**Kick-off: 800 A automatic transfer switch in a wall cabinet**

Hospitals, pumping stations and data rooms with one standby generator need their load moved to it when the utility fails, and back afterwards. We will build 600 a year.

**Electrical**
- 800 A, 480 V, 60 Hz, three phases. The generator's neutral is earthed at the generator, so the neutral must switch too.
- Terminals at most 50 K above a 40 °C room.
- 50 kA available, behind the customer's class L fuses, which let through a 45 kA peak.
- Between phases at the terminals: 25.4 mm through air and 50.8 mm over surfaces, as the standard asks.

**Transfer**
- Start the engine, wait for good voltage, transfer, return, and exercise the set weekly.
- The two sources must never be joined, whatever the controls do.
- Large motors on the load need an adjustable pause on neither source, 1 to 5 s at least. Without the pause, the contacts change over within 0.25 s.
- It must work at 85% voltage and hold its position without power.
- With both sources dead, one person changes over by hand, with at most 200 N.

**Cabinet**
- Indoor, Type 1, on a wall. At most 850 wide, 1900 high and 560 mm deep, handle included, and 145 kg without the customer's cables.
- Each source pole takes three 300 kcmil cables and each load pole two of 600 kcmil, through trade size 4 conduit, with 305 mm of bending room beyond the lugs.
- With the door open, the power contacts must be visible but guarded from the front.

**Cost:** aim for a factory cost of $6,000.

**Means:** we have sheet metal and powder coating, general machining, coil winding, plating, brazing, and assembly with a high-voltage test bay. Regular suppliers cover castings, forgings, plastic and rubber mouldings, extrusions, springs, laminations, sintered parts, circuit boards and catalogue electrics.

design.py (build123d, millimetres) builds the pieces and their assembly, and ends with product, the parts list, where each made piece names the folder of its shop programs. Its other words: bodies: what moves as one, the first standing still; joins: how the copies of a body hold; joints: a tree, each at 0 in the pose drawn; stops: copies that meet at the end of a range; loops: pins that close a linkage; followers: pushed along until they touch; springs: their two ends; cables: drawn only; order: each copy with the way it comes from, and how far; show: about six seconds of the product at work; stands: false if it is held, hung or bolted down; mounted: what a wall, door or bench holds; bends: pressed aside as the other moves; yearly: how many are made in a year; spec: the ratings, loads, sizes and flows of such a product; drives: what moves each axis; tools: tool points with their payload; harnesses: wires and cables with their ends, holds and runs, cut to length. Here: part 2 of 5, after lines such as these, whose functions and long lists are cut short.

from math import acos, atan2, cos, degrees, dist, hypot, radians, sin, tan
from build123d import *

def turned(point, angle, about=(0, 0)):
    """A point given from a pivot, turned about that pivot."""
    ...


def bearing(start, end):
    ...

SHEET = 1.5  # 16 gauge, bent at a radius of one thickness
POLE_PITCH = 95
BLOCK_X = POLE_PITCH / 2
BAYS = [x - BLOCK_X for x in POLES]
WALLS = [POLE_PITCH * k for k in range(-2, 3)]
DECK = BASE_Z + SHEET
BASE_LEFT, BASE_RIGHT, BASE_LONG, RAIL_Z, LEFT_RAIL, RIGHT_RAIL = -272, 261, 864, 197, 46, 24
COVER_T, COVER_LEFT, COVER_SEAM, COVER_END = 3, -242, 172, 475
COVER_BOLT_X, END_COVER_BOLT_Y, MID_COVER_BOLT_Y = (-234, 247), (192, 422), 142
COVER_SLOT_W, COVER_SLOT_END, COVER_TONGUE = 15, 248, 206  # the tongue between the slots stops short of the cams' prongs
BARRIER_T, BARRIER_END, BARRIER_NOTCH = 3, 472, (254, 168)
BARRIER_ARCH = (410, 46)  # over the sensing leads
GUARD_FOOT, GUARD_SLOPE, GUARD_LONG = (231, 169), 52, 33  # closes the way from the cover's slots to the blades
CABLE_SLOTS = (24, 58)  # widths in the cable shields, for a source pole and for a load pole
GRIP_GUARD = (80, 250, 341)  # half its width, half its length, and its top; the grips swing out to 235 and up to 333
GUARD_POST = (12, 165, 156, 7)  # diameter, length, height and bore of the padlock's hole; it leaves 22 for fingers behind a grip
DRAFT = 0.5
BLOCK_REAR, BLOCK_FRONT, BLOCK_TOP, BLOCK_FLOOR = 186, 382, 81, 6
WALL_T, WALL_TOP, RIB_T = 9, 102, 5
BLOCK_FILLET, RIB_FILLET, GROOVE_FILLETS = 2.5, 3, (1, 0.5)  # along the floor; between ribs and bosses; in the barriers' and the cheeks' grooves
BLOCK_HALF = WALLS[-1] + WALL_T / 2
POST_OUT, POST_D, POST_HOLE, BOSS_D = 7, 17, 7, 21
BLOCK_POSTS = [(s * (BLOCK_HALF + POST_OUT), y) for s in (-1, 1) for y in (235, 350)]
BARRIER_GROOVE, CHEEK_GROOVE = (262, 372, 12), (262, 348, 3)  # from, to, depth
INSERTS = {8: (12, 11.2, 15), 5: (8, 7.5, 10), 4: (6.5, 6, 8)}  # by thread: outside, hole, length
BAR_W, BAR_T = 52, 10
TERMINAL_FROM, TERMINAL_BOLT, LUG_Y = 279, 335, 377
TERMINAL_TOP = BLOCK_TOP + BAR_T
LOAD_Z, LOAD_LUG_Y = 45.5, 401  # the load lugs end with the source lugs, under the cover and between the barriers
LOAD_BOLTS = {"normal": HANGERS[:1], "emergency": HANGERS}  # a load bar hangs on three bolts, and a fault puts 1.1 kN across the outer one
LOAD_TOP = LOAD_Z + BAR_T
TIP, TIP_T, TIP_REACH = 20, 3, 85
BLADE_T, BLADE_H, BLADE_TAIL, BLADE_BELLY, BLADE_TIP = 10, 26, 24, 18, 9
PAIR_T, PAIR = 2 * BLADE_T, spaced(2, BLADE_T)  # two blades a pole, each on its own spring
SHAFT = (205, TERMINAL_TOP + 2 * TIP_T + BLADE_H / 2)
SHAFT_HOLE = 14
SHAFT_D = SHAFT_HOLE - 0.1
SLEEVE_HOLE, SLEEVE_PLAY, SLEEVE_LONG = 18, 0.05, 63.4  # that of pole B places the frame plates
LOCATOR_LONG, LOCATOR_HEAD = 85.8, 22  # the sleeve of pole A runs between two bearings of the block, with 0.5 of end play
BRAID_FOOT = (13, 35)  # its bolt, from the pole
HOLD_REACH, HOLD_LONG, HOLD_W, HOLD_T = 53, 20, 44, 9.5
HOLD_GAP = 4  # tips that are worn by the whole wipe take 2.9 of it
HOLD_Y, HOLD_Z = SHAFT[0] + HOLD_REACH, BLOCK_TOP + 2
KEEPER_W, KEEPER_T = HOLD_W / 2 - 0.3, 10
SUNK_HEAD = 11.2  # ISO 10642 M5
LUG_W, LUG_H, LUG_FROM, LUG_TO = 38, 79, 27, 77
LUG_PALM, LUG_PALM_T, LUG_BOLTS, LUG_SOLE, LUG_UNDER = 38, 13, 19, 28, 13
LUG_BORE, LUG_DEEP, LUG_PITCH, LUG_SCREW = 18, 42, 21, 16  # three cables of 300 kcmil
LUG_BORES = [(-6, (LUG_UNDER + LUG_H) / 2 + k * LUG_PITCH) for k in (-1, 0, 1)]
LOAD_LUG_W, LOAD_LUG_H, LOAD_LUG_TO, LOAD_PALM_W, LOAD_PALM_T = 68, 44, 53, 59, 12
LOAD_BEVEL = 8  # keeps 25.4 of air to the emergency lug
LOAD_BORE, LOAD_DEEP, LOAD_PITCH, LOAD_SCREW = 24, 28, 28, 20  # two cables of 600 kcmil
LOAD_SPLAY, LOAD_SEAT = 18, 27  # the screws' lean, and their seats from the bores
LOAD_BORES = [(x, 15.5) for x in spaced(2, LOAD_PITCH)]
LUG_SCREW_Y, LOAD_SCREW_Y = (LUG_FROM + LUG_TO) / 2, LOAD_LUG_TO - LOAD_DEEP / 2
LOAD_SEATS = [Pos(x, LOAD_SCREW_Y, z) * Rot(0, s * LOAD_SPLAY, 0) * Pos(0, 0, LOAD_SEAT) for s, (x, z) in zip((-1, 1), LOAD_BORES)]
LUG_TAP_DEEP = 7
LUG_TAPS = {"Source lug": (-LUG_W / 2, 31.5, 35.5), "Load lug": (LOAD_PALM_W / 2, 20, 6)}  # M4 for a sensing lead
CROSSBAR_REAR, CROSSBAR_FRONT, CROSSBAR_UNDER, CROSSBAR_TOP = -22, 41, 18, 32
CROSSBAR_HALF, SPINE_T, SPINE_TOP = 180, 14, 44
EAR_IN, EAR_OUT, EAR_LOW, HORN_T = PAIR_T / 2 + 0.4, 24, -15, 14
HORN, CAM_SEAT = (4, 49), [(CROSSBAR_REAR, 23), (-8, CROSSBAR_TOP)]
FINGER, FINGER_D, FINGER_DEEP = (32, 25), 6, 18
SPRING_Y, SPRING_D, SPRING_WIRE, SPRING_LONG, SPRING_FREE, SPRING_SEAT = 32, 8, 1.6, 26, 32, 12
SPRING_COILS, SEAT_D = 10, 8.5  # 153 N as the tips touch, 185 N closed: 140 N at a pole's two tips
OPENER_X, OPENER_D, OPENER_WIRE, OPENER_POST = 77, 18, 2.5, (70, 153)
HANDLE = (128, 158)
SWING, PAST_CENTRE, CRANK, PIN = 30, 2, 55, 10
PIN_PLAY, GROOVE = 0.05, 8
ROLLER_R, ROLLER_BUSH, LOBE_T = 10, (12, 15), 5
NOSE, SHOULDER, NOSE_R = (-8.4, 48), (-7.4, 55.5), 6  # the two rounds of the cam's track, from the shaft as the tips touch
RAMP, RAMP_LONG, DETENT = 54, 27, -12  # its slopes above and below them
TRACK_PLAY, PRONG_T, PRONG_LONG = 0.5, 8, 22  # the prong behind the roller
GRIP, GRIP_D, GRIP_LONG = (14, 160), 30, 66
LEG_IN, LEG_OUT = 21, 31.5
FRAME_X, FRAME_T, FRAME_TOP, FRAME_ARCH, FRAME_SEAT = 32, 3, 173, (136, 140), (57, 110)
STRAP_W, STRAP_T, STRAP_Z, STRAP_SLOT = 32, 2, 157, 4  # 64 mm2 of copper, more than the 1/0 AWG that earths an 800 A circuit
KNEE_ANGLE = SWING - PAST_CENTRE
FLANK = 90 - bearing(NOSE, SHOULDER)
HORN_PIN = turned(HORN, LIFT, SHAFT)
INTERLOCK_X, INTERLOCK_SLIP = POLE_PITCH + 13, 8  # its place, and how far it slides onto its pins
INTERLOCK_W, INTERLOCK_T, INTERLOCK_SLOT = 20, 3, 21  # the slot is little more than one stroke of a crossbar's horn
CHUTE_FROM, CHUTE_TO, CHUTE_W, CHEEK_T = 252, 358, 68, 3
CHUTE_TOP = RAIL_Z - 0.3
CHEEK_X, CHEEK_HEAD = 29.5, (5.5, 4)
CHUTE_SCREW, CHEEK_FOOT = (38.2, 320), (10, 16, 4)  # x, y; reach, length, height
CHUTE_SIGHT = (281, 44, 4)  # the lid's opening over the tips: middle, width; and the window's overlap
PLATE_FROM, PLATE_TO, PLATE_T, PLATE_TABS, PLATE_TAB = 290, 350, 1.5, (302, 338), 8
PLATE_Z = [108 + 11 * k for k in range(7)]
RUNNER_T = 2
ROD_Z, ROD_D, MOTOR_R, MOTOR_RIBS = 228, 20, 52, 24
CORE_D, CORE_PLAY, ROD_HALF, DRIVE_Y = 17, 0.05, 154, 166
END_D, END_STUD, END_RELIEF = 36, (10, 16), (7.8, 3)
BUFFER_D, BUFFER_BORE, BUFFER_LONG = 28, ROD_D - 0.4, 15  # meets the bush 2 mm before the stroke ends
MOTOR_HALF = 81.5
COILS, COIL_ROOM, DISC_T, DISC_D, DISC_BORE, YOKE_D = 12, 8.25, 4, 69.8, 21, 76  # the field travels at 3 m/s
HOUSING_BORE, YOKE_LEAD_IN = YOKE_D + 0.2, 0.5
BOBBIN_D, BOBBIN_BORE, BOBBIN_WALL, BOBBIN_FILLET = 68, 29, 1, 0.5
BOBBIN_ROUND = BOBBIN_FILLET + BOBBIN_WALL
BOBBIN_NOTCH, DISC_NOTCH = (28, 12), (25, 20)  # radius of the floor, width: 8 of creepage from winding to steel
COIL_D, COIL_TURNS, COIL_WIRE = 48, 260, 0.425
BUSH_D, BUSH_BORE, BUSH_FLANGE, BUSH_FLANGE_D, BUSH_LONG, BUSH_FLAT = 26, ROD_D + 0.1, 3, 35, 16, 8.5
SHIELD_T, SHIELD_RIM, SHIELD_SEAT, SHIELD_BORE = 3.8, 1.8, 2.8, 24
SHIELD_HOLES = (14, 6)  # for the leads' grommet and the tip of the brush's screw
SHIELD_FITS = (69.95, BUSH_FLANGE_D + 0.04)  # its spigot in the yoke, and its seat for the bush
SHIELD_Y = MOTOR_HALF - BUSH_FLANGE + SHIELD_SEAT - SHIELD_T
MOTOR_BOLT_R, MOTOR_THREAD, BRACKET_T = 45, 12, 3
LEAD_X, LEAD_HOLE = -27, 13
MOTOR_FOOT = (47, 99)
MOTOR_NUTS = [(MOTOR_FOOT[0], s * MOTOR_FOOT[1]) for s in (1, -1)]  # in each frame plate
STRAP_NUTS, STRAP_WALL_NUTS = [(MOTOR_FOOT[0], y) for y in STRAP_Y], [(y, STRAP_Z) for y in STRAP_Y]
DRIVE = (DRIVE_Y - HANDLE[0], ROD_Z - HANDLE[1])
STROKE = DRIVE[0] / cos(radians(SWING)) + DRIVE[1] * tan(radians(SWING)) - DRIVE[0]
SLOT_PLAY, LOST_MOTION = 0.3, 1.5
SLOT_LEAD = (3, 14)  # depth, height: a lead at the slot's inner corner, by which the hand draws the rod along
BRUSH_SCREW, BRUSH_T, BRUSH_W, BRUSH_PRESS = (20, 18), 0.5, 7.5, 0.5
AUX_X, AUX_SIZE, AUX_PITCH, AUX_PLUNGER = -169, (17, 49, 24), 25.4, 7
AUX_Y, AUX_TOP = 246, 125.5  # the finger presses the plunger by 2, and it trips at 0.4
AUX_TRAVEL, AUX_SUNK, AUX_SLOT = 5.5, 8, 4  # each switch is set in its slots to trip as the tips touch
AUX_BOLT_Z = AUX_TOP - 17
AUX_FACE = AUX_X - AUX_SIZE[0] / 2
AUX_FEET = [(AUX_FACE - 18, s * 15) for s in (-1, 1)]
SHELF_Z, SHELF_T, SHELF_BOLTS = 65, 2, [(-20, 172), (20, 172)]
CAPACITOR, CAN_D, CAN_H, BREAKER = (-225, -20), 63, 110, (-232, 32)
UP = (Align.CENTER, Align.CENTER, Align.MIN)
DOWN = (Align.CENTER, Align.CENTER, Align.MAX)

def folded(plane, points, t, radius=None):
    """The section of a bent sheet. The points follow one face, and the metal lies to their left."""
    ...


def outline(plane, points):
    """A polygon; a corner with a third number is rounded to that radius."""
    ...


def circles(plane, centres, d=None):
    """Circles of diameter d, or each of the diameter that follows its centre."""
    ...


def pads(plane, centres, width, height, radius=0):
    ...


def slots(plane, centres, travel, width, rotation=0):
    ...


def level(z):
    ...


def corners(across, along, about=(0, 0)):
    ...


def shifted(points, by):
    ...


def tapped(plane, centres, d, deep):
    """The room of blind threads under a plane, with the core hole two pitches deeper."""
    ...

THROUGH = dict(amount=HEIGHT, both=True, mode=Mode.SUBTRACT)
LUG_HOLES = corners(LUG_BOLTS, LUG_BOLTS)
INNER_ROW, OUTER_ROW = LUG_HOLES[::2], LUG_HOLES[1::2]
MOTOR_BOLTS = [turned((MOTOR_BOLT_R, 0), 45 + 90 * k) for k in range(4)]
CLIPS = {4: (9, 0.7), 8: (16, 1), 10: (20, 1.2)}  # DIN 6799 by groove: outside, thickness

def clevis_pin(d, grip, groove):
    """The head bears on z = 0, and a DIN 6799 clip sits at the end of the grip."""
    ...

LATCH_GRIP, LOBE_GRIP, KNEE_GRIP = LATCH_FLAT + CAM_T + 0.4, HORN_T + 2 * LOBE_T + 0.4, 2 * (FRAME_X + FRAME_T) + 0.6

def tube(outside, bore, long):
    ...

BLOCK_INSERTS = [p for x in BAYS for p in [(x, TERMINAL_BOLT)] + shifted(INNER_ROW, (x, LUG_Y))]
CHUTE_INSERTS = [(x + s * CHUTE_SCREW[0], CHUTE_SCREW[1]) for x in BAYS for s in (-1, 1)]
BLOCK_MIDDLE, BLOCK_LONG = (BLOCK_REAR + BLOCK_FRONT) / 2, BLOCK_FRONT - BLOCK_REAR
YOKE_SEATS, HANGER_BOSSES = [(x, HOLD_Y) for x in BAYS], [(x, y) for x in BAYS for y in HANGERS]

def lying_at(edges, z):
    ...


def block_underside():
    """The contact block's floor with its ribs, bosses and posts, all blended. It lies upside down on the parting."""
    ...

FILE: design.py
def make_contact_block(drilled=True):
    """Compression moulded, parted at the top of its floor. The holes for the shaft and the long bolts are drilled."""
    top, bay, high = level(BLOCK_TOP), POLE_PITCH - WALL_T, WALL_TOP - BLOCK_TOP
    side = [(bay / 2, BLOCK_TOP, BLOCK_FILLET), (bay / 2 + high * tan(radians(DRAFT)), WALL_TOP)]
    cheeks = [x + s * (CHEEK_X + CHEEK_T / 2) for x in BAYS for s in (-1, 1)]
    with BuildPart() as block:
        extrude(pads(top, [(0, BLOCK_MIDDLE)], 2 * BLOCK_HALF, BLOCK_LONG), high, taper=DRAFT)
        for x in BAYS:  # a trough for each pole leaves the walls
            extrude(outline(Plane.XZ, [(x + s * p[0], *p[1:]) for s in (1, -1) for p in side[::s]]), **THROUGH)
        extrude(pads(top, [(x, CHUTE_SCREW[1]) for x in BAYS], bay, CHEEK_FOOT[1] + 2), CHEEK_FOOT[2], taper=-DRAFT, mode=Mode.SUBTRACT)  # flats for the chutes' feet
        for x in WALLS[:2] + WALLS[3:]:  # bearings of the shaft
            loft([pads(level(WALL_TOP), [(x, SHAFT[0])], WALL_T - 0.5, 36).face(), pads(level(SHAFT[1] + 14), [(x, SHAFT[0])], WALL_T - 1, 18).face()])
        extrude(pads(top, YOKE_SEATS, PAIR_T, HOLD_LONG + 7), HOLD_Z + 2.5 - BLOCK_TOP, taper=DRAFT)  # seats, whose lips keep the yokes from turning
        extrude(pads(level(HOLD_Z + 2.5), YOKE_SEATS, HOLD_W, HOLD_LONG + 0.6), -2.5, taper=DRAFT, mode=Mode.SUBTRACT)
        mirror(block_underside(), level(BLOCK_TOP / 2))
        extrude(circles(top, [p for x in BAYS for p in shifted(OUTER_ROW, (x, LUG_Y))], 11), -2, taper=DRAFT, mode=Mode.SUBTRACT)  # under the bolts' tips
        for (start, end, deep), z, places, radius in zip((BARRIER_GROOVE, CHEEK_GROOVE), (WALL_TOP, BLOCK_TOP), (WALLS, cheeks), GROOVE_FILLETS):
            extrude(pads(level(z), [(x, (start + end) / 2) for x in places], CHEEK_T + 0.4, end - start + 0.4), -deep, taper=DRAFT, mode=Mode.SUBTRACT)
            fillet(lying_at(block.edges(Select.LAST), z - deep), radius)
        for d, z, centres, way in ((8, BLOCK_TOP, BLOCK_INSERTS, -1), (8, LOAD_TOP, HANGER_BOSSES, 1), (5, HOLD_Z, YOKE_SEATS, -1), (4, BLOCK_TOP, CHUTE_INSERTS, -1)):
            _, hole, deep = INSERTS[d]
            extrude(circles(level(z), centres, hole), way * (deep + 2), taper=DRAFT, mode=Mode.SUBTRACT)
        if drilled:
            extrude(circles(top, BLOCK_POSTS, POST_HOLE), **THROUGH)
            extrude(circles(Plane.YZ, [SHAFT], SHAFT_HOLE + 0.2), **THROUGH)
    return block.part


def bar(start, end, holes):
    with BuildPart() as flat:
        extrude(pads(Plane.XY, [(0, (start + end) / 2)], BAR_W, end - start), BAR_T)
        extrude(circles(Plane.XY, holes), **THROUGH)
    return flat.part


def make_source_terminal():
    """The lug's inner bolts pass into the block; for the outer ones it is tapped."""
    rows = [(x, LUG_Y + y, d) for row, d in ((INNER_ROW, 9), (OUTER_ROW, 8)) for x, y in row]
    return bar(TERMINAL_FROM, LUG_Y + LUG_PALM / 2, [(0, TERMINAL_BOLT, 9)] + rows)


def make_load_bar():
    """Runs under both sources of a pole, toward the emergency end. It is tapped for their four braids."""
    hangers = [(0, -y) for y in LOAD_BOLTS["normal"]] + [(0, y) for y in LOAD_BOLTS["emergency"]]
    holes = [(*p, 9) for p in hangers + shifted(LUG_HOLES, (0, LOAD_LUG_Y))] + [(*p, 8) for p in corners(2 * BRAID_FOOT[0], 2 * BRAID_FOOT[1])]
    return bar(hangers[0][1] - 12, LOAD_LUG_Y + LUG_PALM / 2 - 1, holes)


def make_contact_blade():
    """From its pivot; the nose rises to an arcing horn, and the braid is brazed to the tail."""
    half, nose = BLADE_H / 2, TIP_REACH + TIP / 2
    with BuildPart() as blade:
        with BuildSketch(Plane.YZ) as side:
            add(outline(Plane.XY, [(-BLADE_TAIL, half), (-BLADE_TAIL, -BLADE_BELLY, 2), (6, -BLADE_BELLY, 10), (16, -half, 10), (nose + 1, -half), (nose + 9, half, 2)]))
            Circle(half + 2.5)
            fillet([v for v in side.vertices() if abs(hypot(v.X, v.Y) - half - 2.5) < 0.01 and v.Y > 1], 9)
        extrude(amount=BLADE_T / 2, both=True)
        extrude(circles(Plane.YZ, [(0, 0)], SLEEVE_HOLE), **THROUGH)
        extrude(circles(level(SPRING_SEAT), [(0, SPRING_Y)], SEAT_D), half, mode=Mode.SUBTRACT)
    return blade.part


def make_contact_tip(wide=TIP):
    with BuildPart() as tip:
        Box(wide, TIP, TIP_T, align=UP)
    return tip.part


def make_blade_tip():
    return make_contact_tip(BLADE_TIP)


def make_blade_keeper():
    with BuildPart() as keeper:
        Box(KEEPER_W, HOLD_LONG, KEEPER_T, align=UP)
    return keeper.part


def make_arc_runner():
    """Leads the arc's foot from the fixed tip to the lowest plate."""
    start, end = SHAFT[0] + TIP_REACH + TIP / 2 + 0.5 - TERMINAL_BOLT, 21
    with BuildPart() as runner:
        extrude(folded(Plane.YZ, [(start, 0), (end, 0), (end, 13)], RUNNER_T), 12, both=True)
        Hole(4.5)
    return runner.part


def make_hold_on_yoke(drilled=True):
    """A stack of laminations along y, so that the load current does not heat it."""
    half, high = HOLD_W / 2, SHAFT[1] + BLADE_H / 2 - HOLD_GAP - HOLD_Z
    side = [(half, 0, 5), (half, high, 1), (half - HOLD_T, high, 1), (half - HOLD_T, HOLD_T, 3)]
    with BuildPart() as yoke:
        extrude(outline(Plane.XZ, side + [(-p[0], *p[1:]) for p in side[::-1]]), HOLD_LONG / 2, both=True)
        if drilled:
            with Locations((0, 0, HOLD_T)):
                CounterSinkHole(2.75, SUNK_HEAD / 2, counter_sink_angle=90)
    return yoke.part


def make_source_lug():
    """A palm for four M8 screws (lug M8) and three bores above each other under a plain top. They are pinched from the side, with a stubby bit socket:
    the barriers come away with the end cover, which leaves 57 between the lugs."""
    half, tap = LUG_PALM / 2, LUG_TAPS["Source lug"]
    with BuildPart() as lug:
        extrude(outline(Plane.YZ, [(-half, 0), (LUG_SOLE, 0, 5), (LUG_SOLE + LUG_UNDER, LUG_UNDER, 9), (LUG_TO, LUG_UNDER, 2), (LUG_TO, LUG_H, 2), (LUG_FROM, LUG_H, 2),
                                   (LUG_FROM, LUG_PALM_T, 8.5), (-half, LUG_PALM_T, 0.5)]), LUG_W / 2, both=True)
        extrude(circles(Plane.XZ.offset(-LUG_TO), LUG_BORES, LUG_BORE), LUG_DEEP, mode=Mode.SUBTRACT)
        extrude(circles(Plane.YZ.offset(LUG_BORES[0][0]), [(LUG_SCREW_Y, z) for _, z in LUG_BORES], LUG_SCREW), LUG_W, mode=Mode.SUBTRACT)
        add(tapped(Plane(tap, z_dir=(-1, 0, 0)), [(0, 0)], 4, LUG_TAP_DEEP), mode=Mode.SUBTRACT)
        extrude(circles(Plane.XY, LUG_HOLES, 8.4), **THROUGH)
    return lug.part


def make_load_lug(machined=True):
    """Its tapped palm lies under the load bar. Two bores side by side, pinched from the front:
    the screws lean apart, so that a socket on an extension passes each side of the emergency lug."""
    half, tap, lean, seat = LUG_PALM / 2, LUG_TAPS["Load lug"], tan(radians(LOAD_SPLAY)), LOAD_SEATS[1].position
    waist, wide, low = LOAD_PALM_W / 2, LOAD_LUG_W / 2, LOAD_BORES[0][1]
    side = [(waist, 0, 1), (waist, low), (wide, low + (wide - waist) / lean), (wide, seat.Z - (wide - seat.X) * lean), (seat.X - (LOAD_LUG_H - seat.Z) / lean, LOAD_LUG_H)]
    step = [(-half, LOAD_PALM_T), (half, LOAD_PALM_T), (half, LOAD_LUG_H - LOAD_BEVEL), (half + LOAD_BEVEL, LOAD_LUG_H), (-half, LOAD_LUG_H)]
    with BuildPart() as lug:
        extrude(outline(Plane.XZ.offset(-LOAD_LUG_TO), side + [(-p[0], *p[1:]) for p in side[::-1]]), LOAD_LUG_TO + half)
        if not machined:
            return lug.part
        extrude(outline(Plane.YZ, step), **THROUGH)
        extrude(circles(Plane.XZ.offset(-LOAD_LUG_TO), LOAD_BORES, LOAD_BORE), LOAD_DEEP, mode=Mode.SUBTRACT)
        with Locations(*LOAD_SEATS):
            Cylinder(LOAD_SCREW / 2, LOAD_SEAT, align=DOWN, mode=Mode.SUBTRACT)
        add(tapped(Plane(tap, z_dir=(1, 0, 0)), [(0, 0)], 4, LUG_TAP_DEEP), mode=Mode.SUBTRACT)
        extrude(circles(Plane.XY, LUG_HOLES, 8), **THROUGH)
    return lug.part


# ================================================================ Arc chutes, barriers and covers
def make_arc_plate(spread=1):
    """Notched for the blade. Outside the cheeks the tabs are spread to each side."""
    out, half = CHEEK_X + CHEEK_T, PLATE_TAB / 2
    end = out + 2 * half / (half + spread)
    side = [(0, 332, 2), (13, 313, 2), (13, PLATE_FROM, 1), (CHEEK_X, PLATE_FROM, 1)]
    for y in PLATE_TABS:
        tab = [(CHEEK_X, half), (out, half), (out, half + spread), (end, half + spread)] if spread else [(CHEEK_X, half), (end, half)]
        side += [(x, y - v) for x, v in tab] + [(x, y + v) for x, v in tab[::-1]]
    side += [(CHEEK_X, PLATE_TO, 1)]
    with BuildPart() as arc_plate:
        extrude(outline(Plane.XY, side + [(-p[0], *p[1:]) for p in side[:0:-1]]), PLATE_T)
    return arc_plate.part


def make_chute_cheek(hand):
    """A tongue places it in the block, and a screw holds down the forked foot on its outer side."""
    (start, end, deep), (reach, long, high) = CHEEK_GROOVE, CHEEK_FOOT
    top, screw = CHUTE_TOP - CHEEK_T, CHUTE_SCREW[0] - CHEEK_X - CHEEK_T / 2
    fork = [(screw + reach, -2.5), (screw - 2.4, -2.2, 2), (screw - 2.4, 2.2, 2), (screw + reach, 2.5)]
    with BuildPart() as cheek:
        extrude(outline(Plane.YZ, [(CHUTE_FROM, top), (CHUTE_FROM, BLOCK_TOP), (start, BLOCK_TOP), (start, BLOCK_TOP - deep + 0.3),
                                   (end, BLOCK_TOP - deep + 0.3), (end, BLOCK_TOP), (CHUTE_TO, BLOCK_TOP), (CHUTE_TO, top)]), CHEEK_T / 2, both=True)
        extrude(pads(level(top), [(0, (CHUTE_FROM + CHUTE_TO) / 2)], CHEEK_HEAD[0], CHUTE_TO - CHUTE_FROM), -CHEEK_HEAD[1])
        extrude(pads(Plane.YZ, [(CHUTE_SCREW[1], BLOCK_TOP + high / 2)], long, high + 0.1), hand * (CHEEK_T / 2 + reach), taper=DRAFT)
        extrude(outline(level(BLOCK_TOP), [(hand * p[0], CHUTE_SCREW[1] + p[1], *p[2:]) for p in fork]), high, mode=Mode.SUBTRACT)
        extrude(pads(Plane.YZ, [(y, z + PLATE_T / 2) for y in PLATE_TABS for z in PLATE_Z], PLATE_TAB + 0.2, PLATE_T + 0.2), **THROUGH)
    return cheek.part


def make_chute_top():
    with BuildPart() as top:
        extrude(pads(Plane.XY, [(0, (CHUTE_FROM + CHUTE_TO) / 2)], CHUTE_W, CHUTE_TO - CHUTE_FROM, 1.5), CHEEK_T)
        extrude(pads(Plane.XY, [(0, CHUTE_SIGHT[0])], CHUTE_SIGHT[1], CHUTE_SIGHT[1], 4), **THROUGH)
    return top.part


def make_chute_window():
    """Cemented under the lid's opening, so that the arc's pressure seats it."""
    middle, opening, overlap = CHUTE_SIGHT
    with BuildPart() as window:
        extrude(pads(Plane.XY, [(0, middle)], opening + 2 * overlap, opening + 2 * overlap, 2), BARRIER_T)
    return window.part


def make_phase_barrier():
    """Cemented under the end cover. It enters a groove of the block's wall, and reaches over the crossbar and down between the lugs."""
    start, end, deep = BARRIER_GROOVE
    (y, z), low, front = BARRIER_NOTCH, WALL_TOP - deep + 1, BLOCK_FRONT + 1
    with BuildPart() as barrier:
        extrude(outline(Plane.YZ, [(COVER_SEAM + 2, RAIL_Z), (COVER_SEAM + 2, z, 3), (y, z, 4), (y, WALL_TOP + 4), (start + 1, WALL_TOP + 4, 3.5),
                                   (start + 1, low, 3), (end - 1, low, 3), (end - 1, WALL_TOP + 4, 3.5), (front, WALL_TOP + 4, 3.5),
                                   (front, BARRIER_ARCH[1], 3), (*BARRIER_ARCH, 6), (BARRIER_ARCH[0], DECK + 1, 3),
                                   (BARRIER_END, DECK + 1, 3), (BARRIER_END, RAIL_Z)]), BARRIER_T / 2, both=True)
    return barrier.part


def make_slot_guard():
    """Cemented between the barriers of pole B, from the ends of the cover's slots down to the crossbar."""
    with BuildPart() as guard:
        extrude(pads(Plane.XY, [(0, GUARD_LONG / 2)], POLE_PITCH - BARRIER_T, GUARD_LONG), BARRIER_T)
    return guard.part


def make_cable_shield(loads):
    """Cemented to the end cover and its barriers, 18 beyond the lugs, so that no path over it is shorter than 50.8.
    Its slots drop over the cables."""
    low, high = DECK + 1, TERMINAL_TOP + LUG_BORES[-1][1]
    load_top = LOAD_Z - LOAD_PALM_T + LOAD_BORES[0][1] + 15
    with BuildPart() as shield:
        extrude(pads(Plane.XZ.offset(-COVER_END), [(0, (low + RAIL_Z) / 2)], 2 * (BASE_RIGHT - BLOCK_X - 2), RAIL_Z - low), BARRIER_T)
        extrude(slots(Plane.XZ, [(x + LUG_BORES[0][0], high / 2) for x in BAYS], high, CABLE_SLOTS[0], 90), **THROUGH)
        if loads:
            extrude(pads(Plane.XZ, [(x, 0) for x in BAYS], CABLE_SLOTS[1], 2 * load_top, 12), **THROUGH)
    return shield.part


def make_grip_guard():
    """Stands on the clear covers, over the motor and both grips."""
    half, long, top = GRIP_GUARD
    low = RAIL_Z + COVER_T
    with BuildPart() as hood:
        extrude(folded(Plane.XZ, [(half, low), (half, top), (-half, top), (-half, low)], BARRIER_T), long, both=True)
        extrude(circles(Plane.XY, MOTOR_NUTS, GUARD_POST[0] + 1), **THROUGH)
    return hood.part


def make_guard_end():
    half, _, top = GRIP_GUARD
    low, r = RAIL_Z + COVER_T, 2 * BARRIER_T
    with BuildPart() as end_plate:
        extrude(outline(Plane.XZ, [(half, low), (half, top, r), (-half, top, r), (-half, low)]), BARRIER_T)
    return end_plate.part


def make_guard_post():
    """Screwed into a motor pillar with a rod through its padlock hole."""
    d, long, eye, bore = GUARD_POST
    with BuildPart() as post:
        Cylinder(d / 2, long, align=UP)
        chamfer(post.edges().group_by(Axis.Z)[-1], 1)
        Cylinder(2.5, 12, align=DOWN)
        extrude(circles(Plane.YZ, [(0, eye)], bore), **THROUGH)
    return post.part


def make_end_cover():
    """Slotted for a handle's legs. Turned over, it serves the other source."""
    start, leg = COVER_SEAM + 1, (LEG_IN + LEG_OUT) / 2
    with BuildPart() as cover:
        extrude(outline(Plane.XY, [(COVER_LEFT, start, 2), (BASE_RIGHT, start, 2), (BASE_RIGHT, COVER_END, 2), (COVER_LEFT, COVER_END, 2)]), COVER_T / 2, both=True)
        with BuildSketch():
            with Locations((-leg, start), (leg, start)):
                SlotOverall(2 * (COVER_SLOT_END - start), COVER_SLOT_W, rotation=90)
            Rectangle(2 * leg, 2 * COVER_TONGUE)
        extrude(**THROUGH)
        extrude(circles(Plane.XY, [(x, y) for x in COVER_BOLT_X for y in END_COVER_BOLT_Y], 6.5), **THROUGH)
    return cover.part


def middle_cover(hand, edge, bolt_x):
    """One side of the middle cover, cut away round the motor."""
    near, clear, end, motor = hand * (LEG_OUT + 3), hand * (MOTOR_R + 5), COVER_SEAM - 1, MOTOR_HALF + 9
    with BuildPart() as cover:
        extrude(outline(Plane.XY, [(edge, -end, 2), (edge, end, 2), (near, end, 2), (near, motor, 2), (clear, motor, 4),
                                   (clear, -motor, 4), (near, -motor, 2), (near, -end, 2)]), COVER_T)
        holes = [(x, s * y) for x, y in ((bolt_x, MID_COVER_BOLT_Y), (hand * MOTOR_FOOT[0], MOTOR_FOOT[1])) for s in (1, -1)]
        extrude(circles(Plane.XY, holes, 6.5), **THROUGH)
    return cover.part


def make_left_cover():
    return middle_cover(-1, COVER_LEFT, COVER_BOLT_X[0])


def make_right_cover():
    return middle_cover(1, BASE_RIGHT, COVER_BOLT_X[1])


# ================================================================ Mechanism
SHAFT_GRIP, SHAFT_GROOVE = BLOCK_HALF + 0.1, 10


def groove_section(floor, middles, width):
    return pads(Plane.XZ, [(floor / 2 + 2, z) for z in middles], 4, width)


def make_pivot_shaft():
    width = CLIPS[SHAFT_GROOVE][1] + 0.05
    with BuildPart() as shaft:
        Cylinder(SHAFT_D / 2, 2 * (SHAFT_GRIP + 6))
        chamfer(shaft.edges().filter_by(GeomType.CIRCLE), 1.5)
        revolve(groove_section(SHAFT_GROOVE, [s * (SHAFT_GRIP + width / 2) for s in (1, -1)], width), Axis.Z, mode=Mode.SUBTRACT)
    return shaft.part


def make_pivot_sleeve():
    """Bonded in a pair of ears. It keeps two blades and their springs in the crossbar, and turns on the shaft."""
    with BuildPart() as sleeve:
        Cylinder((SLEEVE_HOLE - SLEEVE_PLAY) / 2, SLEEVE_LONG)
        chamfer(sleeve.edges().filter_by(GeomType.CIRCLE), 0.5)
        Hole(SHAFT_HOLE / 2)
    return sleeve.part


def make_locating_sleeve():
    """A longer pivot sleeve, bonded with its head against an ear. Its ends place crossbar, blades and frame along the shaft."""
    with BuildPart() as sleeve:
        Cylinder((SLEEVE_HOLE - SLEEVE_PLAY) / 2, LOCATOR_LONG)
        extrude(circles(level(-EAR_OUT), [(0, 0)], LOCATOR_HEAD), EAR_OUT - LOCATOR_LONG / 2)
        chamfer(sleeve.edges().group_by(Axis.Z)[0] + sleeve.edges().group_by(Axis.Z)[-1], 0.5)
        Hole(SHAFT_HOLE / 2)
    return sleeve.part


def make_crossbar(drilled=True):
    """Compression moulded, parted at the underside of its beam, which a spine stiffens. Over each pole it has two spring pockets and a heel."""
    under, top = level(CROSSBAR_UNDER), level(CROSSBAR_TOP)
    pockets, deep = [(x, SPRING_Y) for x in BAYS], SPRING_SEAT + SPRING_LONG - CROSSBAR_UNDER
    lean, notch = tan(radians(DRAFT)), INTERLOCK_X + (INTERLOCK_T + INTERLOCK_SLIP) / 2 - BLOCK_X
    inside = EAR_IN - lean * CROSSBAR_UNDER  # so that an ear's face lies at EAR_IN on the shaft's axis
    seat = Plane(Pos(0, *CAM_SEAT[0]) * Rot(bearing(*CAM_SEAT), 0, 0))
    with BuildPart() as crossbar:
        extrude(pads(under, [(0, (CROSSBAR_REAR + CROSSBAR_FRONT) / 2)], 2 * CROSSBAR_HALF, CROSSBAR_FRONT - CROSSBAR_REAR), CROSSBAR_TOP - CROSSBAR_UNDER, taper=DRAFT)
        fillet(crossbar.edges().group_by(Axis.Z)[-1], 1.5)
        extrude(pads(top, [(0, SPRING_Y)], 2 * (BAYS[-1] + EAR_OUT), SPINE_T, 6), SPINE_TOP - CROSSBAR_TOP, taper=DRAFT)
        extrude(pads(top, [(s * notch, SPRING_Y) for s in (-1, 1)], 2 * INTERLOCK_T + INTERLOCK_SLIP, 2 * SPINE_T), SPINE_TOP, taper=-DRAFT, mode=Mode.SUBTRACT)  # for the interlock bar
        extrude(pads(seat, [(x, 0) for x in BAYS[1:3]], LOBE_GRIP + 1, 40), 12, taper=-2 * DRAFT, mode=Mode.SUBTRACT)
        for x in [x + s * (inside + EAR_OUT) / 2 for x in BAYS for s in (-1, 1)]:
            loft([pads(level(z), [(x, 0)], EAR_OUT - inside - 2 * lean * (CROSSBAR_UNDER - z), wide).face() for z, wide in ((CROSSBAR_UNDER, 40), (EAR_LOW, 24))])
        for x in BAYS[1:3]:  # horns for the toggle cams and for the interlock
            loft([pads(top, [(x, HORN[0] + 2)], HORN_T, 27).face(), pads(level(HORN[1] + 11), [(x, HORN[0])], HORN_T - 0.6, 20).face()])
        extrude(pads(under, [(x, CROSSBAR_REAR + 5.5) for x in BAYS], PAIR_T + 4, 9), BLADE_H / 2 - CROSSBAR_UNDER, taper=DRAFT)
        extrude(circles(under, [(x + dx, y) for x, y in pockets for dx in PAIR], SPRING_D + 0.8), deep, taper=DRAFT, mode=Mode.SUBTRACT)
        extrude(pads(under, pockets, BLADE_T, SPRING_D / 2 + 1), deep, taper=DRAFT, mode=Mode.SUBTRACT)
        if drilled:
            extrude(circles(Plane.YZ, [(0, 0, SLEEVE_HOLE), (*HORN, PIN)]), **THROUGH)
            for s in (-1, 1):
                extrude(circles(Plane.YZ.offset(s * CROSSBAR_HALF), [FINGER], FINGER_D), -s * FINGER_DEEP, mode=Mode.SUBTRACT)
    return crossbar.part


def make_frame_plate():
    """Ties both shafts to the handle pivots and carries the motor. The ends of its curved slots stop the knee pins."""
    (arch_y, arch_z), (seat_x, seat_y) = FRAME_ARCH, FRAME_SEAT
    root = FRAME_TOP - 3 * FRAME_T
    side = [(arch_y, arch_z, 10), (arch_y, BLOCK_TOP, 5), (SHAFT[0] + 17, BLOCK_TOP, 3), (SHAFT[0] + 17, SHAFT[1] + 13, 8), (SHAFT[0] - 6, SHAFT[1] + 13),
            (172, SHAFT[1] + 2, 4), (165, 136, 5), (180, 146), (195, 146, 4), (195, 175), (186, 194.5, 4), (166, 194.5, 4),
            (135, FRAME_TOP), (seat_y + FRAME_T, FRAME_TOP, 3), (seat_y + FRAME_T, root)]
    with BuildPart() as frame:
        extrude(outline(Plane.YZ.offset(FRAME_X), side + [(-p[0], *p[1:]) for p in side[::-1]]), FRAME_T)
        extrude(folded(Plane.XZ, [(seat_x, FRAME_TOP), (FRAME_X, FRAME_TOP), (FRAME_X, root)], FRAME_T), seat_y, both=True)
        with BuildSketch(Plane.YZ):
            with BuildLine(mode=Mode.PRIVATE):
                path = CenterArc(HANDLE, CRANK, -PAST_CENTRE + 0.15, SWING - 0.3)
            SlotArc(path, PIN + 0.25)
            add(circles(Plane.XY, [(*SHAFT, SHAFT_HOLE), (*HANDLE, PIN + 0.1), (*OPENER_POST, 8.4)]))
            mirror(about=Plane.YZ)
        extrude(**THROUGH)
        extrude(circles(Plane.XY, MOTOR_NUTS + STRAP_NUTS, 8.7), **THROUGH)
    return frame.part


def make_earth_strap():
    """Bolts the mechanism's frame to the wall of the base, and carries an earth fault until the source's fuse clears it."""
    wall, top = BASE_RIGHT - SHEET, FRAME_TOP + STRAP_T
    with BuildPart() as strap:
        extrude(folded(Plane.XZ, [(wall, STRAP_Z - 10), (wall, top), (FRAME_X + FRAME_T, top)], STRAP_T), STRAP_W / 2, both=True)
        extrude(slots(Plane.XY, STRAP_NUTS, STRAP_SLOT, 7), **THROUGH)
        extrude(circles(Plane.YZ, STRAP_WALL_NUTS, 7.5), **THROUGH)
    return strap.part


def handle_gap():
    """The room between a handle's legs, in x and z."""
    top = GRIP[1] - GRIP_D / 2 - 1.5
    side = [(LEG_IN + 1.5, -60), (LEG_IN - 1, top, 5)]
    return outline(Plane.XZ, side + [(-p[0], *p[1:]) for p in side[::-1]])


def make_handle(machined=True):
    """Two legs and a grip, parted at x = 0. The rod's pin works it in the upright arm of an L slot, and locks it open in the level arm.
    The slots and the rod's bushes run on a film of contact grease."""
    y, z = DRIVE
    knee = turned((CRANK, 0), KNEE_ANGLE)
    r, low, high = PIN / 2, z - (PIN + SLOT_PLAY) / 2, z + (PIN + SLOT_PLAY) / 2
    push, pull, end, crown = y + r, y - r - LOST_MOTION, y - STROKE - r, turned((y + STROKE, z), SWING)[1] + r + 1
    lead = [(pull, high + SLOT_LEAD[1], 10), (pull - SLOT_LEAD[0], high, 1)]
    slot = [(end, low, r), (push, low, r), (push, crown, r), (pull, crown, r), *lead, (end, high, r)]
    leg = [(-14, -19, 13), (knee[0] + 12, knee[1] - 7, 11), (y + 14, z + 42, 20), (GRIP[0] + 12, GRIP[1]), (GRIP[0] - 12, GRIP[1]), (y - STROKE - 14, z, 30)]
    with BuildPart() as handle:
        extrude(outline(Plane.YZ, leg), LEG_OUT, both=True, taper=DRAFT)
        grip = [(0, 0), (0, GRIP_D / 2), (GRIP_LONG / 2, GRIP_D / 2 - 0.3, 2), (GRIP_LONG / 2, 0)]
        core = [(4, 0), (4, 4.5), (GRIP_LONG / 2, 5), (GRIP_LONG / 2, 0)]
        for s in (1, -1):
            for half, mode in ((grip, Mode.ADD), (core, Mode.SUBTRACT)):
                revolve(outline(Plane.XZ.offset(-GRIP[0]), [(s * p[0], GRIP[1] + p[1], *p[2:]) for p in half]), Axis((0, *GRIP), (1, 0, 0)), mode=mode)
        flutes = [turned((GRIP_D / 2 + 0.8, 0), angle, GRIP) for angle in range(0, 181, 45)]
        extrude(circles(Plane.YZ, flutes, 3.6), GRIP_LONG / 2, both=True, taper=-DRAFT, mode=Mode.SUBTRACT)
        extrude(handle_gap(), **THROUGH)
        if machined:
            extrude(outline(Plane.YZ, slot), **THROUGH)
            extrude(circles(Plane.YZ, [(0, 0), knee], PIN), **THROUGH)
    return handle.part


ROLLER_LONG, ROLLER_HUB = LOBE_GRIP + 4, 16


def make_toggle_roller():
    """Rolls on two lined bushes through the forks of the crossbar's cams, and comes to rest past centre."""
    with BuildPart() as roller:
        Cylinder(ROLLER_R, ROLLER_LONG)
        chamfer(roller.edges().filter_by(GeomType.CIRCLE), 0.5)
        Cylinder(ROLLER_HUB / 2, 2 * LEG_IN)
        fillet(roller.edges().filter_by(GeomType.CIRCLE).group_by(SortBy.RADIUS)[0].sort_by(Axis.Z)[1:3], 1)
        Hole(ROLLER_BUSH[0] / 2)
    return roller.part


def track_point(centre, out, slope, along=0):
    """A point beside the cam's track: out from the centre of a round, and along a slope from there."""
    return turned((-out, along), -slope, centre)


def track_side(out, long):
    """The corners of one side of the track, from the detent over both rounds to a length up the ramp."""
    rounds = [(*track_point(centre, out, low, out * tan(radians(high - low) / 2)), out) for centre, low, high in ((NOSE, DETENT, FLANK), (SHOULDER, FLANK, RAMP))]
    return [(*track_point(NOSE, out, DETENT, -ROLLER_R - 0.5), ROLLER_R), *rounds, (*track_point(SHOULDER, out, RAMP, long), 2)]


def make_toggle_cam():
    """A fork round the roller, seated on the crossbar's beam. The ramp swings the crossbar, the flank presses the blades home, and the nose holds them.
    On the way back the roller pulls the contacts apart by the prong, so a handle cannot stand open while its source is closed."""
    behind, front = NOSE_R + 2 * ROLLER_R + TRACK_PLAY, HORN[0] + 12
    (rear, low), (knee, foot) = shifted(CAM_SEAT, (0, 0.1))
    heel, back = turned((4, 0), bearing(*CAM_SEAT), (rear, low)), NOSE[0] - behind - PRONG_T
    tip, elbow = (track_point(SHOULDER, behind + t, RAMP, along) for t, along in ((5, PRONG_LONG), (PRONG_T, -14)))
    with BuildPart() as cam:
        extrude(outline(Plane.YZ, [(*tip, 2), (*elbow, 30), (back, foot, 12), (*heel, 3), (knee, foot + 0.4, 9), (front, foot, 1), (front, HORN[1] + 6, 10),
                                   *track_side(NOSE_R, RAMP_LONG)[::-1], *track_side(behind, PRONG_LONG)]), LOBE_T / 2, both=True)
        extrude(circles(Plane.YZ, [HORN], PIN), **THROUGH)
    return cam.part


def make_knee_pin():
    """Through both frame plates and both legs of a handle: one is its pivot, the other carries its roller."""
    return clevis_pin(PIN, KNEE_GRIP, GROOVE)


def make_cam_pin():
    return clevis_pin(PIN, LOBE_GRIP, GROOVE)


HORN_CLIP, POST_CLIPS = POLE_PITCH - HORN_T / 2 - 1.1, (INTERLOCK_X - 1.2, INTERLOCK_X + INTERLOCK_T + 0.2)
CLIP_GROOVE, HOOK_GROOVE, PINS_END = CLIPS[GROOVE][1] + 0.05, OPENER_WIRE + 0.4, POST_CLIPS[1] + 4
PIN_COLLAR, POST_COLLAR, POST_STUD, POST_RELIEF = (14, 4), (16, 5), (8, 14), (6.2, 2.5)  # diameter, length
POST_ROOT = FRAME_X + FRAME_T


def make_interlock_pin():
    """Along z as it lies across the switch: hook groove, clip, horn, collar, interlock bar."""
    start = OPENER_X - 6
    with BuildPart() as pin:
        extrude(circles(level(start), [(0, 0)], PIN - PIN_PLAY), PINS_END - start)
        chamfer(pin.edges().filter_by(GeomType.CIRCLE), 0.5)
        extrude(circles(level(POLE_PITCH + HORN_T / 2), [(0, 0)], PIN_COLLAR[0]), PIN_COLLAR[1])
        revolve(groove_section(GROOVE, [HORN_CLIP + 0.5], CLIP_GROOVE), Axis.Z, mode=Mode.SUBTRACT)
        revolve(groove_section(GROOVE, [OPENER_X], HOOK_GROOVE), Axis.Z, mode=Mode.SUBTRACT)
    return pin.part


def make_spring_post():
    """Anchors an opening spring and guides the interlock bar."""
    with BuildPart() as post:
        Cylinder(PIN / 2, PINS_END - POST_ROOT, align=UP)
        Cylinder(POST_STUD[0] / 2, POST_STUD[1], align=DOWN)
        chamfer(post.edges().group_by(Axis.Z)[0] + post.edges().group_by(Axis.Z)[-1], 0.8)
        Cylinder(POST_COLLAR[0] / 2, POST_COLLAR[1], align=UP)
        revolve(groove_section(GROOVE, [x - POST_ROOT + 0.5 for x in POST_CLIPS], CLIP_GROOVE), Axis.Z, mode=Mode.SUBTRACT)
        revolve(groove_section(GROOVE, [OPENER_X - POST_ROOT], HOOK_GROOVE), Axis.Z, mode=Mode.SUBTRACT)
        revolve(groove_section(POST_RELIEF[0], [-POST_RELIEF[1] / 2], POST_RELIEF[1]), Axis.Z, mode=Mode.SUBTRACT)
    return post.part


def make_interlock_bar():
    """On the wall it hangs from the normal crossbar's pin. Its end slots are too near each other for both crossbars to close."""
    y, (post, low), travel = HORN_PIN[0], (OPENER_POST[0], OPENER_POST[1] - HORN_PIN[1]), INTERLOCK_SLOT
    rise = (SHAFT[1] + hypot(*HORN) - HORN_PIN[1]) / 2  # half the height of the pins' arc
    with BuildPart() as link:
        with BuildSketch(Plane.YZ.shift_origin((0, -travel / 2, rise))):
            SlotCenterToCenter(2 * y + travel, INTERLOCK_W)
            with Locations((-post, low - rise), (post, low - rise)):
                SlotCenterToCenter(travel, INTERLOCK_W)
                SlotCenterToCenter(travel - 0.2, PIN + 0.2, mode=Mode.SUBTRACT)
            with Locations((-y, 0), (y, 0)):
                RectangleRounded(travel + PIN, PIN + 2.5, 4.5, mode=Mode.SUBTRACT)  # flat ends, on which the pins push squarely
        extrude(amount=INTERLOCK_T)
    return link.part


def make_contact_spring():
    """The room of its coils."""
    return tube(SPRING_D, SPRING_D - 2 * SPRING_WIRE, SPRING_LONG)


OPENER_REACH = (GROOVE + OPENER_WIRE) / 2  # from a pin's axis to the wire in its groove
OPENER_LONG = dist(OPENER_POST, HORN_PIN) + 2 * OPENER_REACH


def make_opening_spring():
    """The room of its coils and hooks, which lie in the grooves of post and pin."""
    return tube(OPENER_D, OPENER_D - 2 * OPENER_WIRE, OPENER_LONG)


def make_auxiliary_bracket():
    with BuildPart() as bracket:
        extrude(folded(Plane.XZ, [(AUX_FACE - 28, DECK), (AUX_FACE, DECK), (AUX_FACE, AUX_TOP - 4)], SHELF_T), AUX_SIZE[1] / 2, both=True)
        extrude(circles(Plane.XY, AUX_FEET, 5.5), **THROUGH)
        extrude(slots(Plane.YZ, [(s * AUX_PITCH / 2, AUX_BOLT_Z) for s in (-1, 1)], AUX_SLOT, 3.4, 90), **THROUGH)
    return bracket.part


def make_capacitor_bracket():
    x = BASE_LEFT + SHEET
    with BuildPart() as bracket:
        extrude(folded(Plane.XZ, [(x, SHELF_BOLTS[0][1] + 12), (x, SHELF_Z), (x + 68, SHELF_Z)], SHELF_T), 50, both=True)
        extrude(circles(Plane.XY, [(*CAPACITOR, 8.5), (*BREAKER, 12.3)]), **THROUGH)
        extrude(circles(Plane.YZ, SHELF_BOLTS, 8.7), **THROUGH)
    return bracket.part


# ================================================================ Linear motor, along z
def make_motor_housing(bore=HOUSING_BORE):
    """A ribbed extrusion with four screw ports, bored for the yoke."""
    with BuildPart() as housing:
        with BuildSketch():
            Circle(YOKE_D / 2 + 4)
            with PolarLocations(MOTOR_R - 6, MOTOR_RIBS):
                RectangleRounded(12, 4.5, 1)
            add(circles(Plane.XY, MOTOR_BOLTS, 11))
            Circle(bore / 2, mode=Mode.SUBTRACT)
        extrude(amount=MOTOR_HALF, both=True)
        for end in (Plane.XY, Plane.YX):
            add(tapped(end.offset(MOTOR_HALF), MOTOR_BOLTS, 5, MOTOR_THREAD), mode=Mode.SUBTRACT)
    return housing.part


YOKE_BORE, YOKE_LONG = DISC_D + 0.2, 2 * (SHIELD_Y + SHIELD_T - SHIELD_RIM)


def make_stator_yoke():
    """Turned outside and bored in one chucking, for the pole discs and both end shields."""
    with BuildPart() as yoke:
        add(tube(YOKE_D, YOKE_BORE, YOKE_LONG))
        chamfer(yoke.edges().filter_by(GeomType.CIRCLE), YOKE_LEAD_IN)
    return yoke.part


def make_end_shield():
    """Its spigot lies in the same bore as the pole discs, and centres the rod's bush on them."""
    spigot, seat, floor = SHIELD_FITS[0] / 2, SHIELD_FITS[1] / 2, SHIELD_T - SHIELD_SEAT
    with BuildPart() as shield:
        revolve(outline(Plane.XZ, [(SHIELD_BORE / 2, 0), (spigot, 0), (spigot, SHIELD_T - SHIELD_RIM), (YOKE_D / 2 - 0.5, SHIELD_T - SHIELD_RIM),
                                   (YOKE_D / 2 - 0.5, SHIELD_T), (seat, SHIELD_T), (seat, floor), (SHIELD_BORE / 2, floor)]), Axis.Z)
        extrude(circles(Plane.XY, [(LEAD_X, 0, SHIELD_HOLES[0]), (BRUSH_SCREW[0], -BRUSH_SCREW[1], SHIELD_HOLES[1])]), **THROUGH)
    return shield.part


def make_pole_disc():
    """Slit against eddy currents, and notched for the coils' leads."""
    with BuildPart() as disc:
        with BuildSketch():
            Circle(DISC_D / 2)
            Circle(DISC_BORE / 2, mode=Mode.SUBTRACT)
            with Locations((-DISC_D / 2, 0)):
                Rectangle(DISC_D, 5, mode=Mode.SUBTRACT)
                Rectangle(DISC_D - 2 * DISC_NOTCH[0], DISC_NOTCH[1], mode=Mode.SUBTRACT)
        extrude(amount=DISC_T)
    return disc.part

def make_coil_bobbin():
    """The flanges blend into the tube, thin out from the mould's parting at x = 0, and are notched for the leads."""
    bore, rim, floor, half = BOBBIN_BORE, BOBBIN_D / 2, BOBBIN_NOTCH[0], BOBBIN_NOTCH[1] / 2
    near, far, thinner = BOBBIN_WALL, COIL_ROOM - BOBBIN_WALL, 2 * rim * tan(radians(DRAFT))
    window = [(0, near), (2 * rim, near - thinner), (2 * rim, far + thinner), (0, far), (-2 * rim, far + thinner), (-2 * rim, near - thinner)]
    with BuildPart() as bobbin:
        Cylinder(rim, COIL_ROOM, align=UP)
        extrude(outline(Plane.XZ, window), **THROUGH)
        Cylinder(bore / 2 + BOBBIN_WALL, COIL_ROOM, align=UP)
        fillet(bobbin.edges(Select.NEW).filter_by_position(Axis.Z, near / 2, far + near / 2), BOBBIN_FILLET)
        Cone(bore / 2, bore / 2 + COIL_ROOM * tan(radians(DRAFT)), COIL_ROOM, align=UP, mode=Mode.SUBTRACT)
        fillet(bobbin.edges(Select.LAST).filter_by(GeomType.CIRCLE), BOBBIN_ROUND)
        extrude(outline(Plane.XY, [(-rim, -half - 1), (-floor, -half), (-floor, half), (-rim, half + 1)]), **THROUGH)
    return bobbin.part


def make_stator_coil():
    """Its first layer follows the bobbin's fillets."""
    with BuildPart() as coil:
        add(tube(COIL_D, BOBBIN_BORE + 2 * BOBBIN_WALL, COIL_ROOM - 2 * BOBBIN_WALL))
        fillet(coil.edges().filter_by(GeomType.CIRCLE).group_by(SortBy.RADIUS)[0], BOBBIN_FILLET)
    return coil.part


def make_rod_bush():
    with BuildPart() as bush:
        Cylinder(BUSH_FLANGE_D / 2, BUSH_FLANGE, align=UP)
        Cylinder(BUSH_D / 2, BUSH_LONG, align=UP)
        Hole(BUSH_BORE / 2)
        chamfer(bush.edges().group_by(Axis.Z)[-1], 0.5)
        with Locations((0, -BUSH_FLAT - BUSH_D / 2, BUSH_FLANGE + BRACKET_T)):  # the brush reaches the rod here
            Box(BUSH_D, BUSH_D, BUSH_LONG, align=UP, mode=Mode.SUBTRACT)
    return bush.part


def make_motor_bracket():
    """An end plate with its foot, from the rod's axis."""
    foot, half = FRAME_TOP - ROD_Z, MOTOR_FOOT[0] + 8
    with BuildPart() as bracket:
        extrude(folded(Plane.YZ, [(MOTOR_HALF, MOTOR_R), (MOTOR_HALF, foot), (MOTOR_FOOT[1] + 8, foot)], BRACKET_T), half, both=True)
        with BuildSketch(Plane.XZ):
            Circle(MOTOR_R)
            add(outline(Plane.XY, [(MOTOR_R, 0), (half, foot + 12), (half, foot), (-half, foot), (-half, foot + 12), (-MOTOR_R, 0)]))
        extrude(amount=2 * MOTOR_HALF, both=True, mode=Mode.INTERSECT)
        extrude(circles(Plane.XZ, [(0, 0, BUSH_D + 1), (LEAD_X, 0, LEAD_HOLE), (*BRUSH_SCREW, 4)] + [(*p, 5.5) for p in MOTOR_BOLTS]), **THROUGH)
        extrude(circles(Plane.XY, [(s * MOTOR_FOOT[0], MOTOR_FOOT[1]) for s in (1, -1)], 6.6), **THROUGH)
    return bracket.part


def make_rod_core():
    with BuildPart() as core:
        Cylinder((CORE_D - CORE_PLAY) / 2, 2 * ROD_HALF)
        chamfer(core.edges().filter_by(GeomType.CIRCLE), 0.5)
        for end in (Plane.XY, Plane.YX):
            add(tapped(end.offset(ROD_HALF), [(0, 0)], END_STUD[0], END_STUD[1] + 2), mode=Mode.SUBTRACT)
    return core.part


def make_rod_sleeve():
    return tube(ROD_D, CORE_D, 2 * ROD_HALF)


def make_rod_end():
    pin = DRIVE_Y - ROD_HALF
    with BuildPart() as end:
        Cylinder(END_D / 2, 2 * pin, align=UP)
        Cylinder(END_STUD[0] / 2, END_STUD[1], align=DOWN)
        chamfer(end.edges().group_by(Axis.Z)[0] + end.edges().group_by(Axis.Z)[-1], 1)
        revolve(groove_section(END_RELIEF[0], [-END_RELIEF[1] / 2], END_RELIEF[1]), Axis.Z, mode=Mode.SUBTRACT)
        extrude(circles(Plane.YZ, [(0, pin)], PIN), **THROUGH)
    return end.part


def make_rod_buffer():
    return tube(BUFFER_D, BUFFER_BORE, BUFFER_LONG)


def make_earth_brush():
    """A tab on the motor's end plate, and a leaf that lies across the rod."""
    (x, z), low, half = BRUSH_SCREW, ROD_D / 2 - BRUSH_PRESS, 5
    with BuildPart() as brush:
        extrude(folded(Plane.YZ.offset(x), [(0, z + half), (0, low), (BRUSH_W, low)], BRUSH_T, 2 * BRUSH_T), half, both=True)
        extrude(outline(level(low), [(x, 4 * BRUSH_T), (x, BRUSH_W), (-half, BRUSH_W, 2), (-half, 4 * BRUSH_T, 2)]), BRUSH_T)
        extrude(circles(Plane.XZ, [BRUSH_SCREW], 4.5), **THROUGH)
    return brush.part


# ================================================================ Standard parts
HEX = {3: (5.5, 2, 2.4), 4: (7, 2.8, 3.2), 5: (8, 3.5, 4.7), 6: (10, 4, 5.2), 8: (13, 5.3, 6.8)}  # flats, head, nut
PAN = {3: (5.6, 2.4), 4: (8, 3.1), 5: (9.5, 3.7)}  # head across, high
CLINCH = {4: (5.4, 7.9, 2), 5: (6.4, 8.7, 2), 6: (8.7, 11, 4)}  # shank, body, high


def hexagon(flats, z=0):
    with BuildSketch(level(z)) as shape:
        RegularPolygon(flats / 2, 6, major_radius=False)
    return shape.sketch


def make_screw(d, long):
    across, high = PAN[d]
    with BuildPart() as screw:
        Cylinder(across / 2, high, align=UP)
        fillet(screw.edges().sort_by(Axis.Z)[-1], 0.55 * high)
        Cylinder(d / 2, long, align=DOWN)
        with Locations((0, 0, high)):
            for angle in (0, 90):
                Box(0.9 * d, 0.2 * d, high / 2, rotation=(0, 0, angle), align=DOWN, mode=Mode.SUBTRACT)
    return screw.part


def make_countersunk_screw(d, long):
    with BuildPart() as screw:
        Cone(d / 2, SUNK_HEAD / 2, (SUNK_HEAD - d) / 2, align=DOWN)
        Cylinder(d / 2, long, align=DOWN)
        extrude(hexagon(0.6 * d), -2, mode=Mode.SUBTRACT)
    return screw.part


def make_set_screw(d, long):
    with BuildPart() as screw:
        Cylinder(d / 2, long, align=DOWN)
        chamfer(screw.edges().sort_by(Axis.Z)[0], 0.6)
        extrude(hexagon(d / 2), -0.39 * long, mode=Mode.SUBTRACT)
    return screw.part


CONICAL = {6: (14, 1.5), 8: (18, 2)}  # spring washers to the sizes of DIN 6796, pressed flat: outside, thickness


def make_washer_bolt(d, long):
    """With its captive washer, which bears on z = 0."""
    outside, t = CONICAL[d]
    with BuildPart() as bolt:
        extrude(hexagon(HEX[d][0]), t + HEX[d][1])
        Cylinder(outside / 2, t, align=UP)
        Cylinder(d / 2, long - t, align=DOWN)
    return bolt.part


def make_washer_nut(d):
    outside, t = CONICAL[d]
    with BuildPart() as nut:
        extrude(hexagon(HEX[d][0]), t + HEX[d][2])
        Cylinder(outside / 2, t, align=UP)
        Hole(d / 2)
    return nut.part


def make_nut(d, flats=None, high=None):
    with BuildPart() as nut:
        extrude(hexagon(flats or HEX[d][0]), high or HEX[d][2])
        Hole(d / 2)
    return nut.part


def make_lock_nut():
    with BuildPart() as nut:
        extrude(hexagon(HEX[8][0]), HEX[8][2])
        Cylinder(5.7, 9.2, align=UP)
        Hole(4)
    return nut.part


def make_clinch_nut(d):
    shank, body, high = CLINCH[d]
    with BuildPart() as nut:
        Cylinder(body / 2, high, align=UP)
        Cylinder(shank / 2, 0.9, align=DOWN)
        Hole(d / 2)
    return nut.part


def make_stud(d, long):
    with BuildPart() as stud:
        Cylinder(d / 2, long, align=UP)
        chamfer(stud.edges().sort_by(Axis.Z)[-1], 0.5)
    return stud.part


def make_grooved_pin(d, long, start, end):
    """Between start and end, the ridges beside its grooves bite into the hole."""
    with BuildPart() as pin:
        Cylinder(d / 2, long, align=UP)
        chamfer(pin.edges().filter_by(GeomType.CIRCLE), 0.5)
        extrude(circles(level(start), [(0, 0)], d + 0.08), end - start)
    return pin.part


def make_weld_stud(d, long):
    with BuildPart() as stud:
        add(make_stud(d, long))
        Cylinder((d + 1) / 2, 1, align=UP)
    return stud.part


def make_clip(groove):
    outside, t = CLIPS[groove]
    with BuildPart() as clip:
        Cylinder(outside / 2, t, align=UP)
        Hole(groove / 2)
        extrude(pads(Plane.XY, [(outside / 2, 0)], outside, 0.85 * groove), **THROUGH)
    return clip.part


def make_pillar(flats, high, male, stud, female):
    with BuildPart() as pillar:
        extrude(hexagon(flats), high)
        Cylinder(male / 2, stud, align=DOWN)
        extrude(circles(level(high), [(0, 0)], female), -10, mode=Mode.SUBTRACT)
    return pillar.part


# ================================================================ Bought units: z = 0 is the face that each stands on
def barbs(half, wide, z, way):
    """The sections of two snap barbs that catch at z and lead in toward way."""
    with BuildSketch(Plane.XZ.offset(-wide / 2)) as shape:
        for s in (-1, 1):
            add(outline(Plane.XY, [(s * half, z), (s * (half + 0.6), z), (s * half, z + way * 4)]))
    return shape.sketch
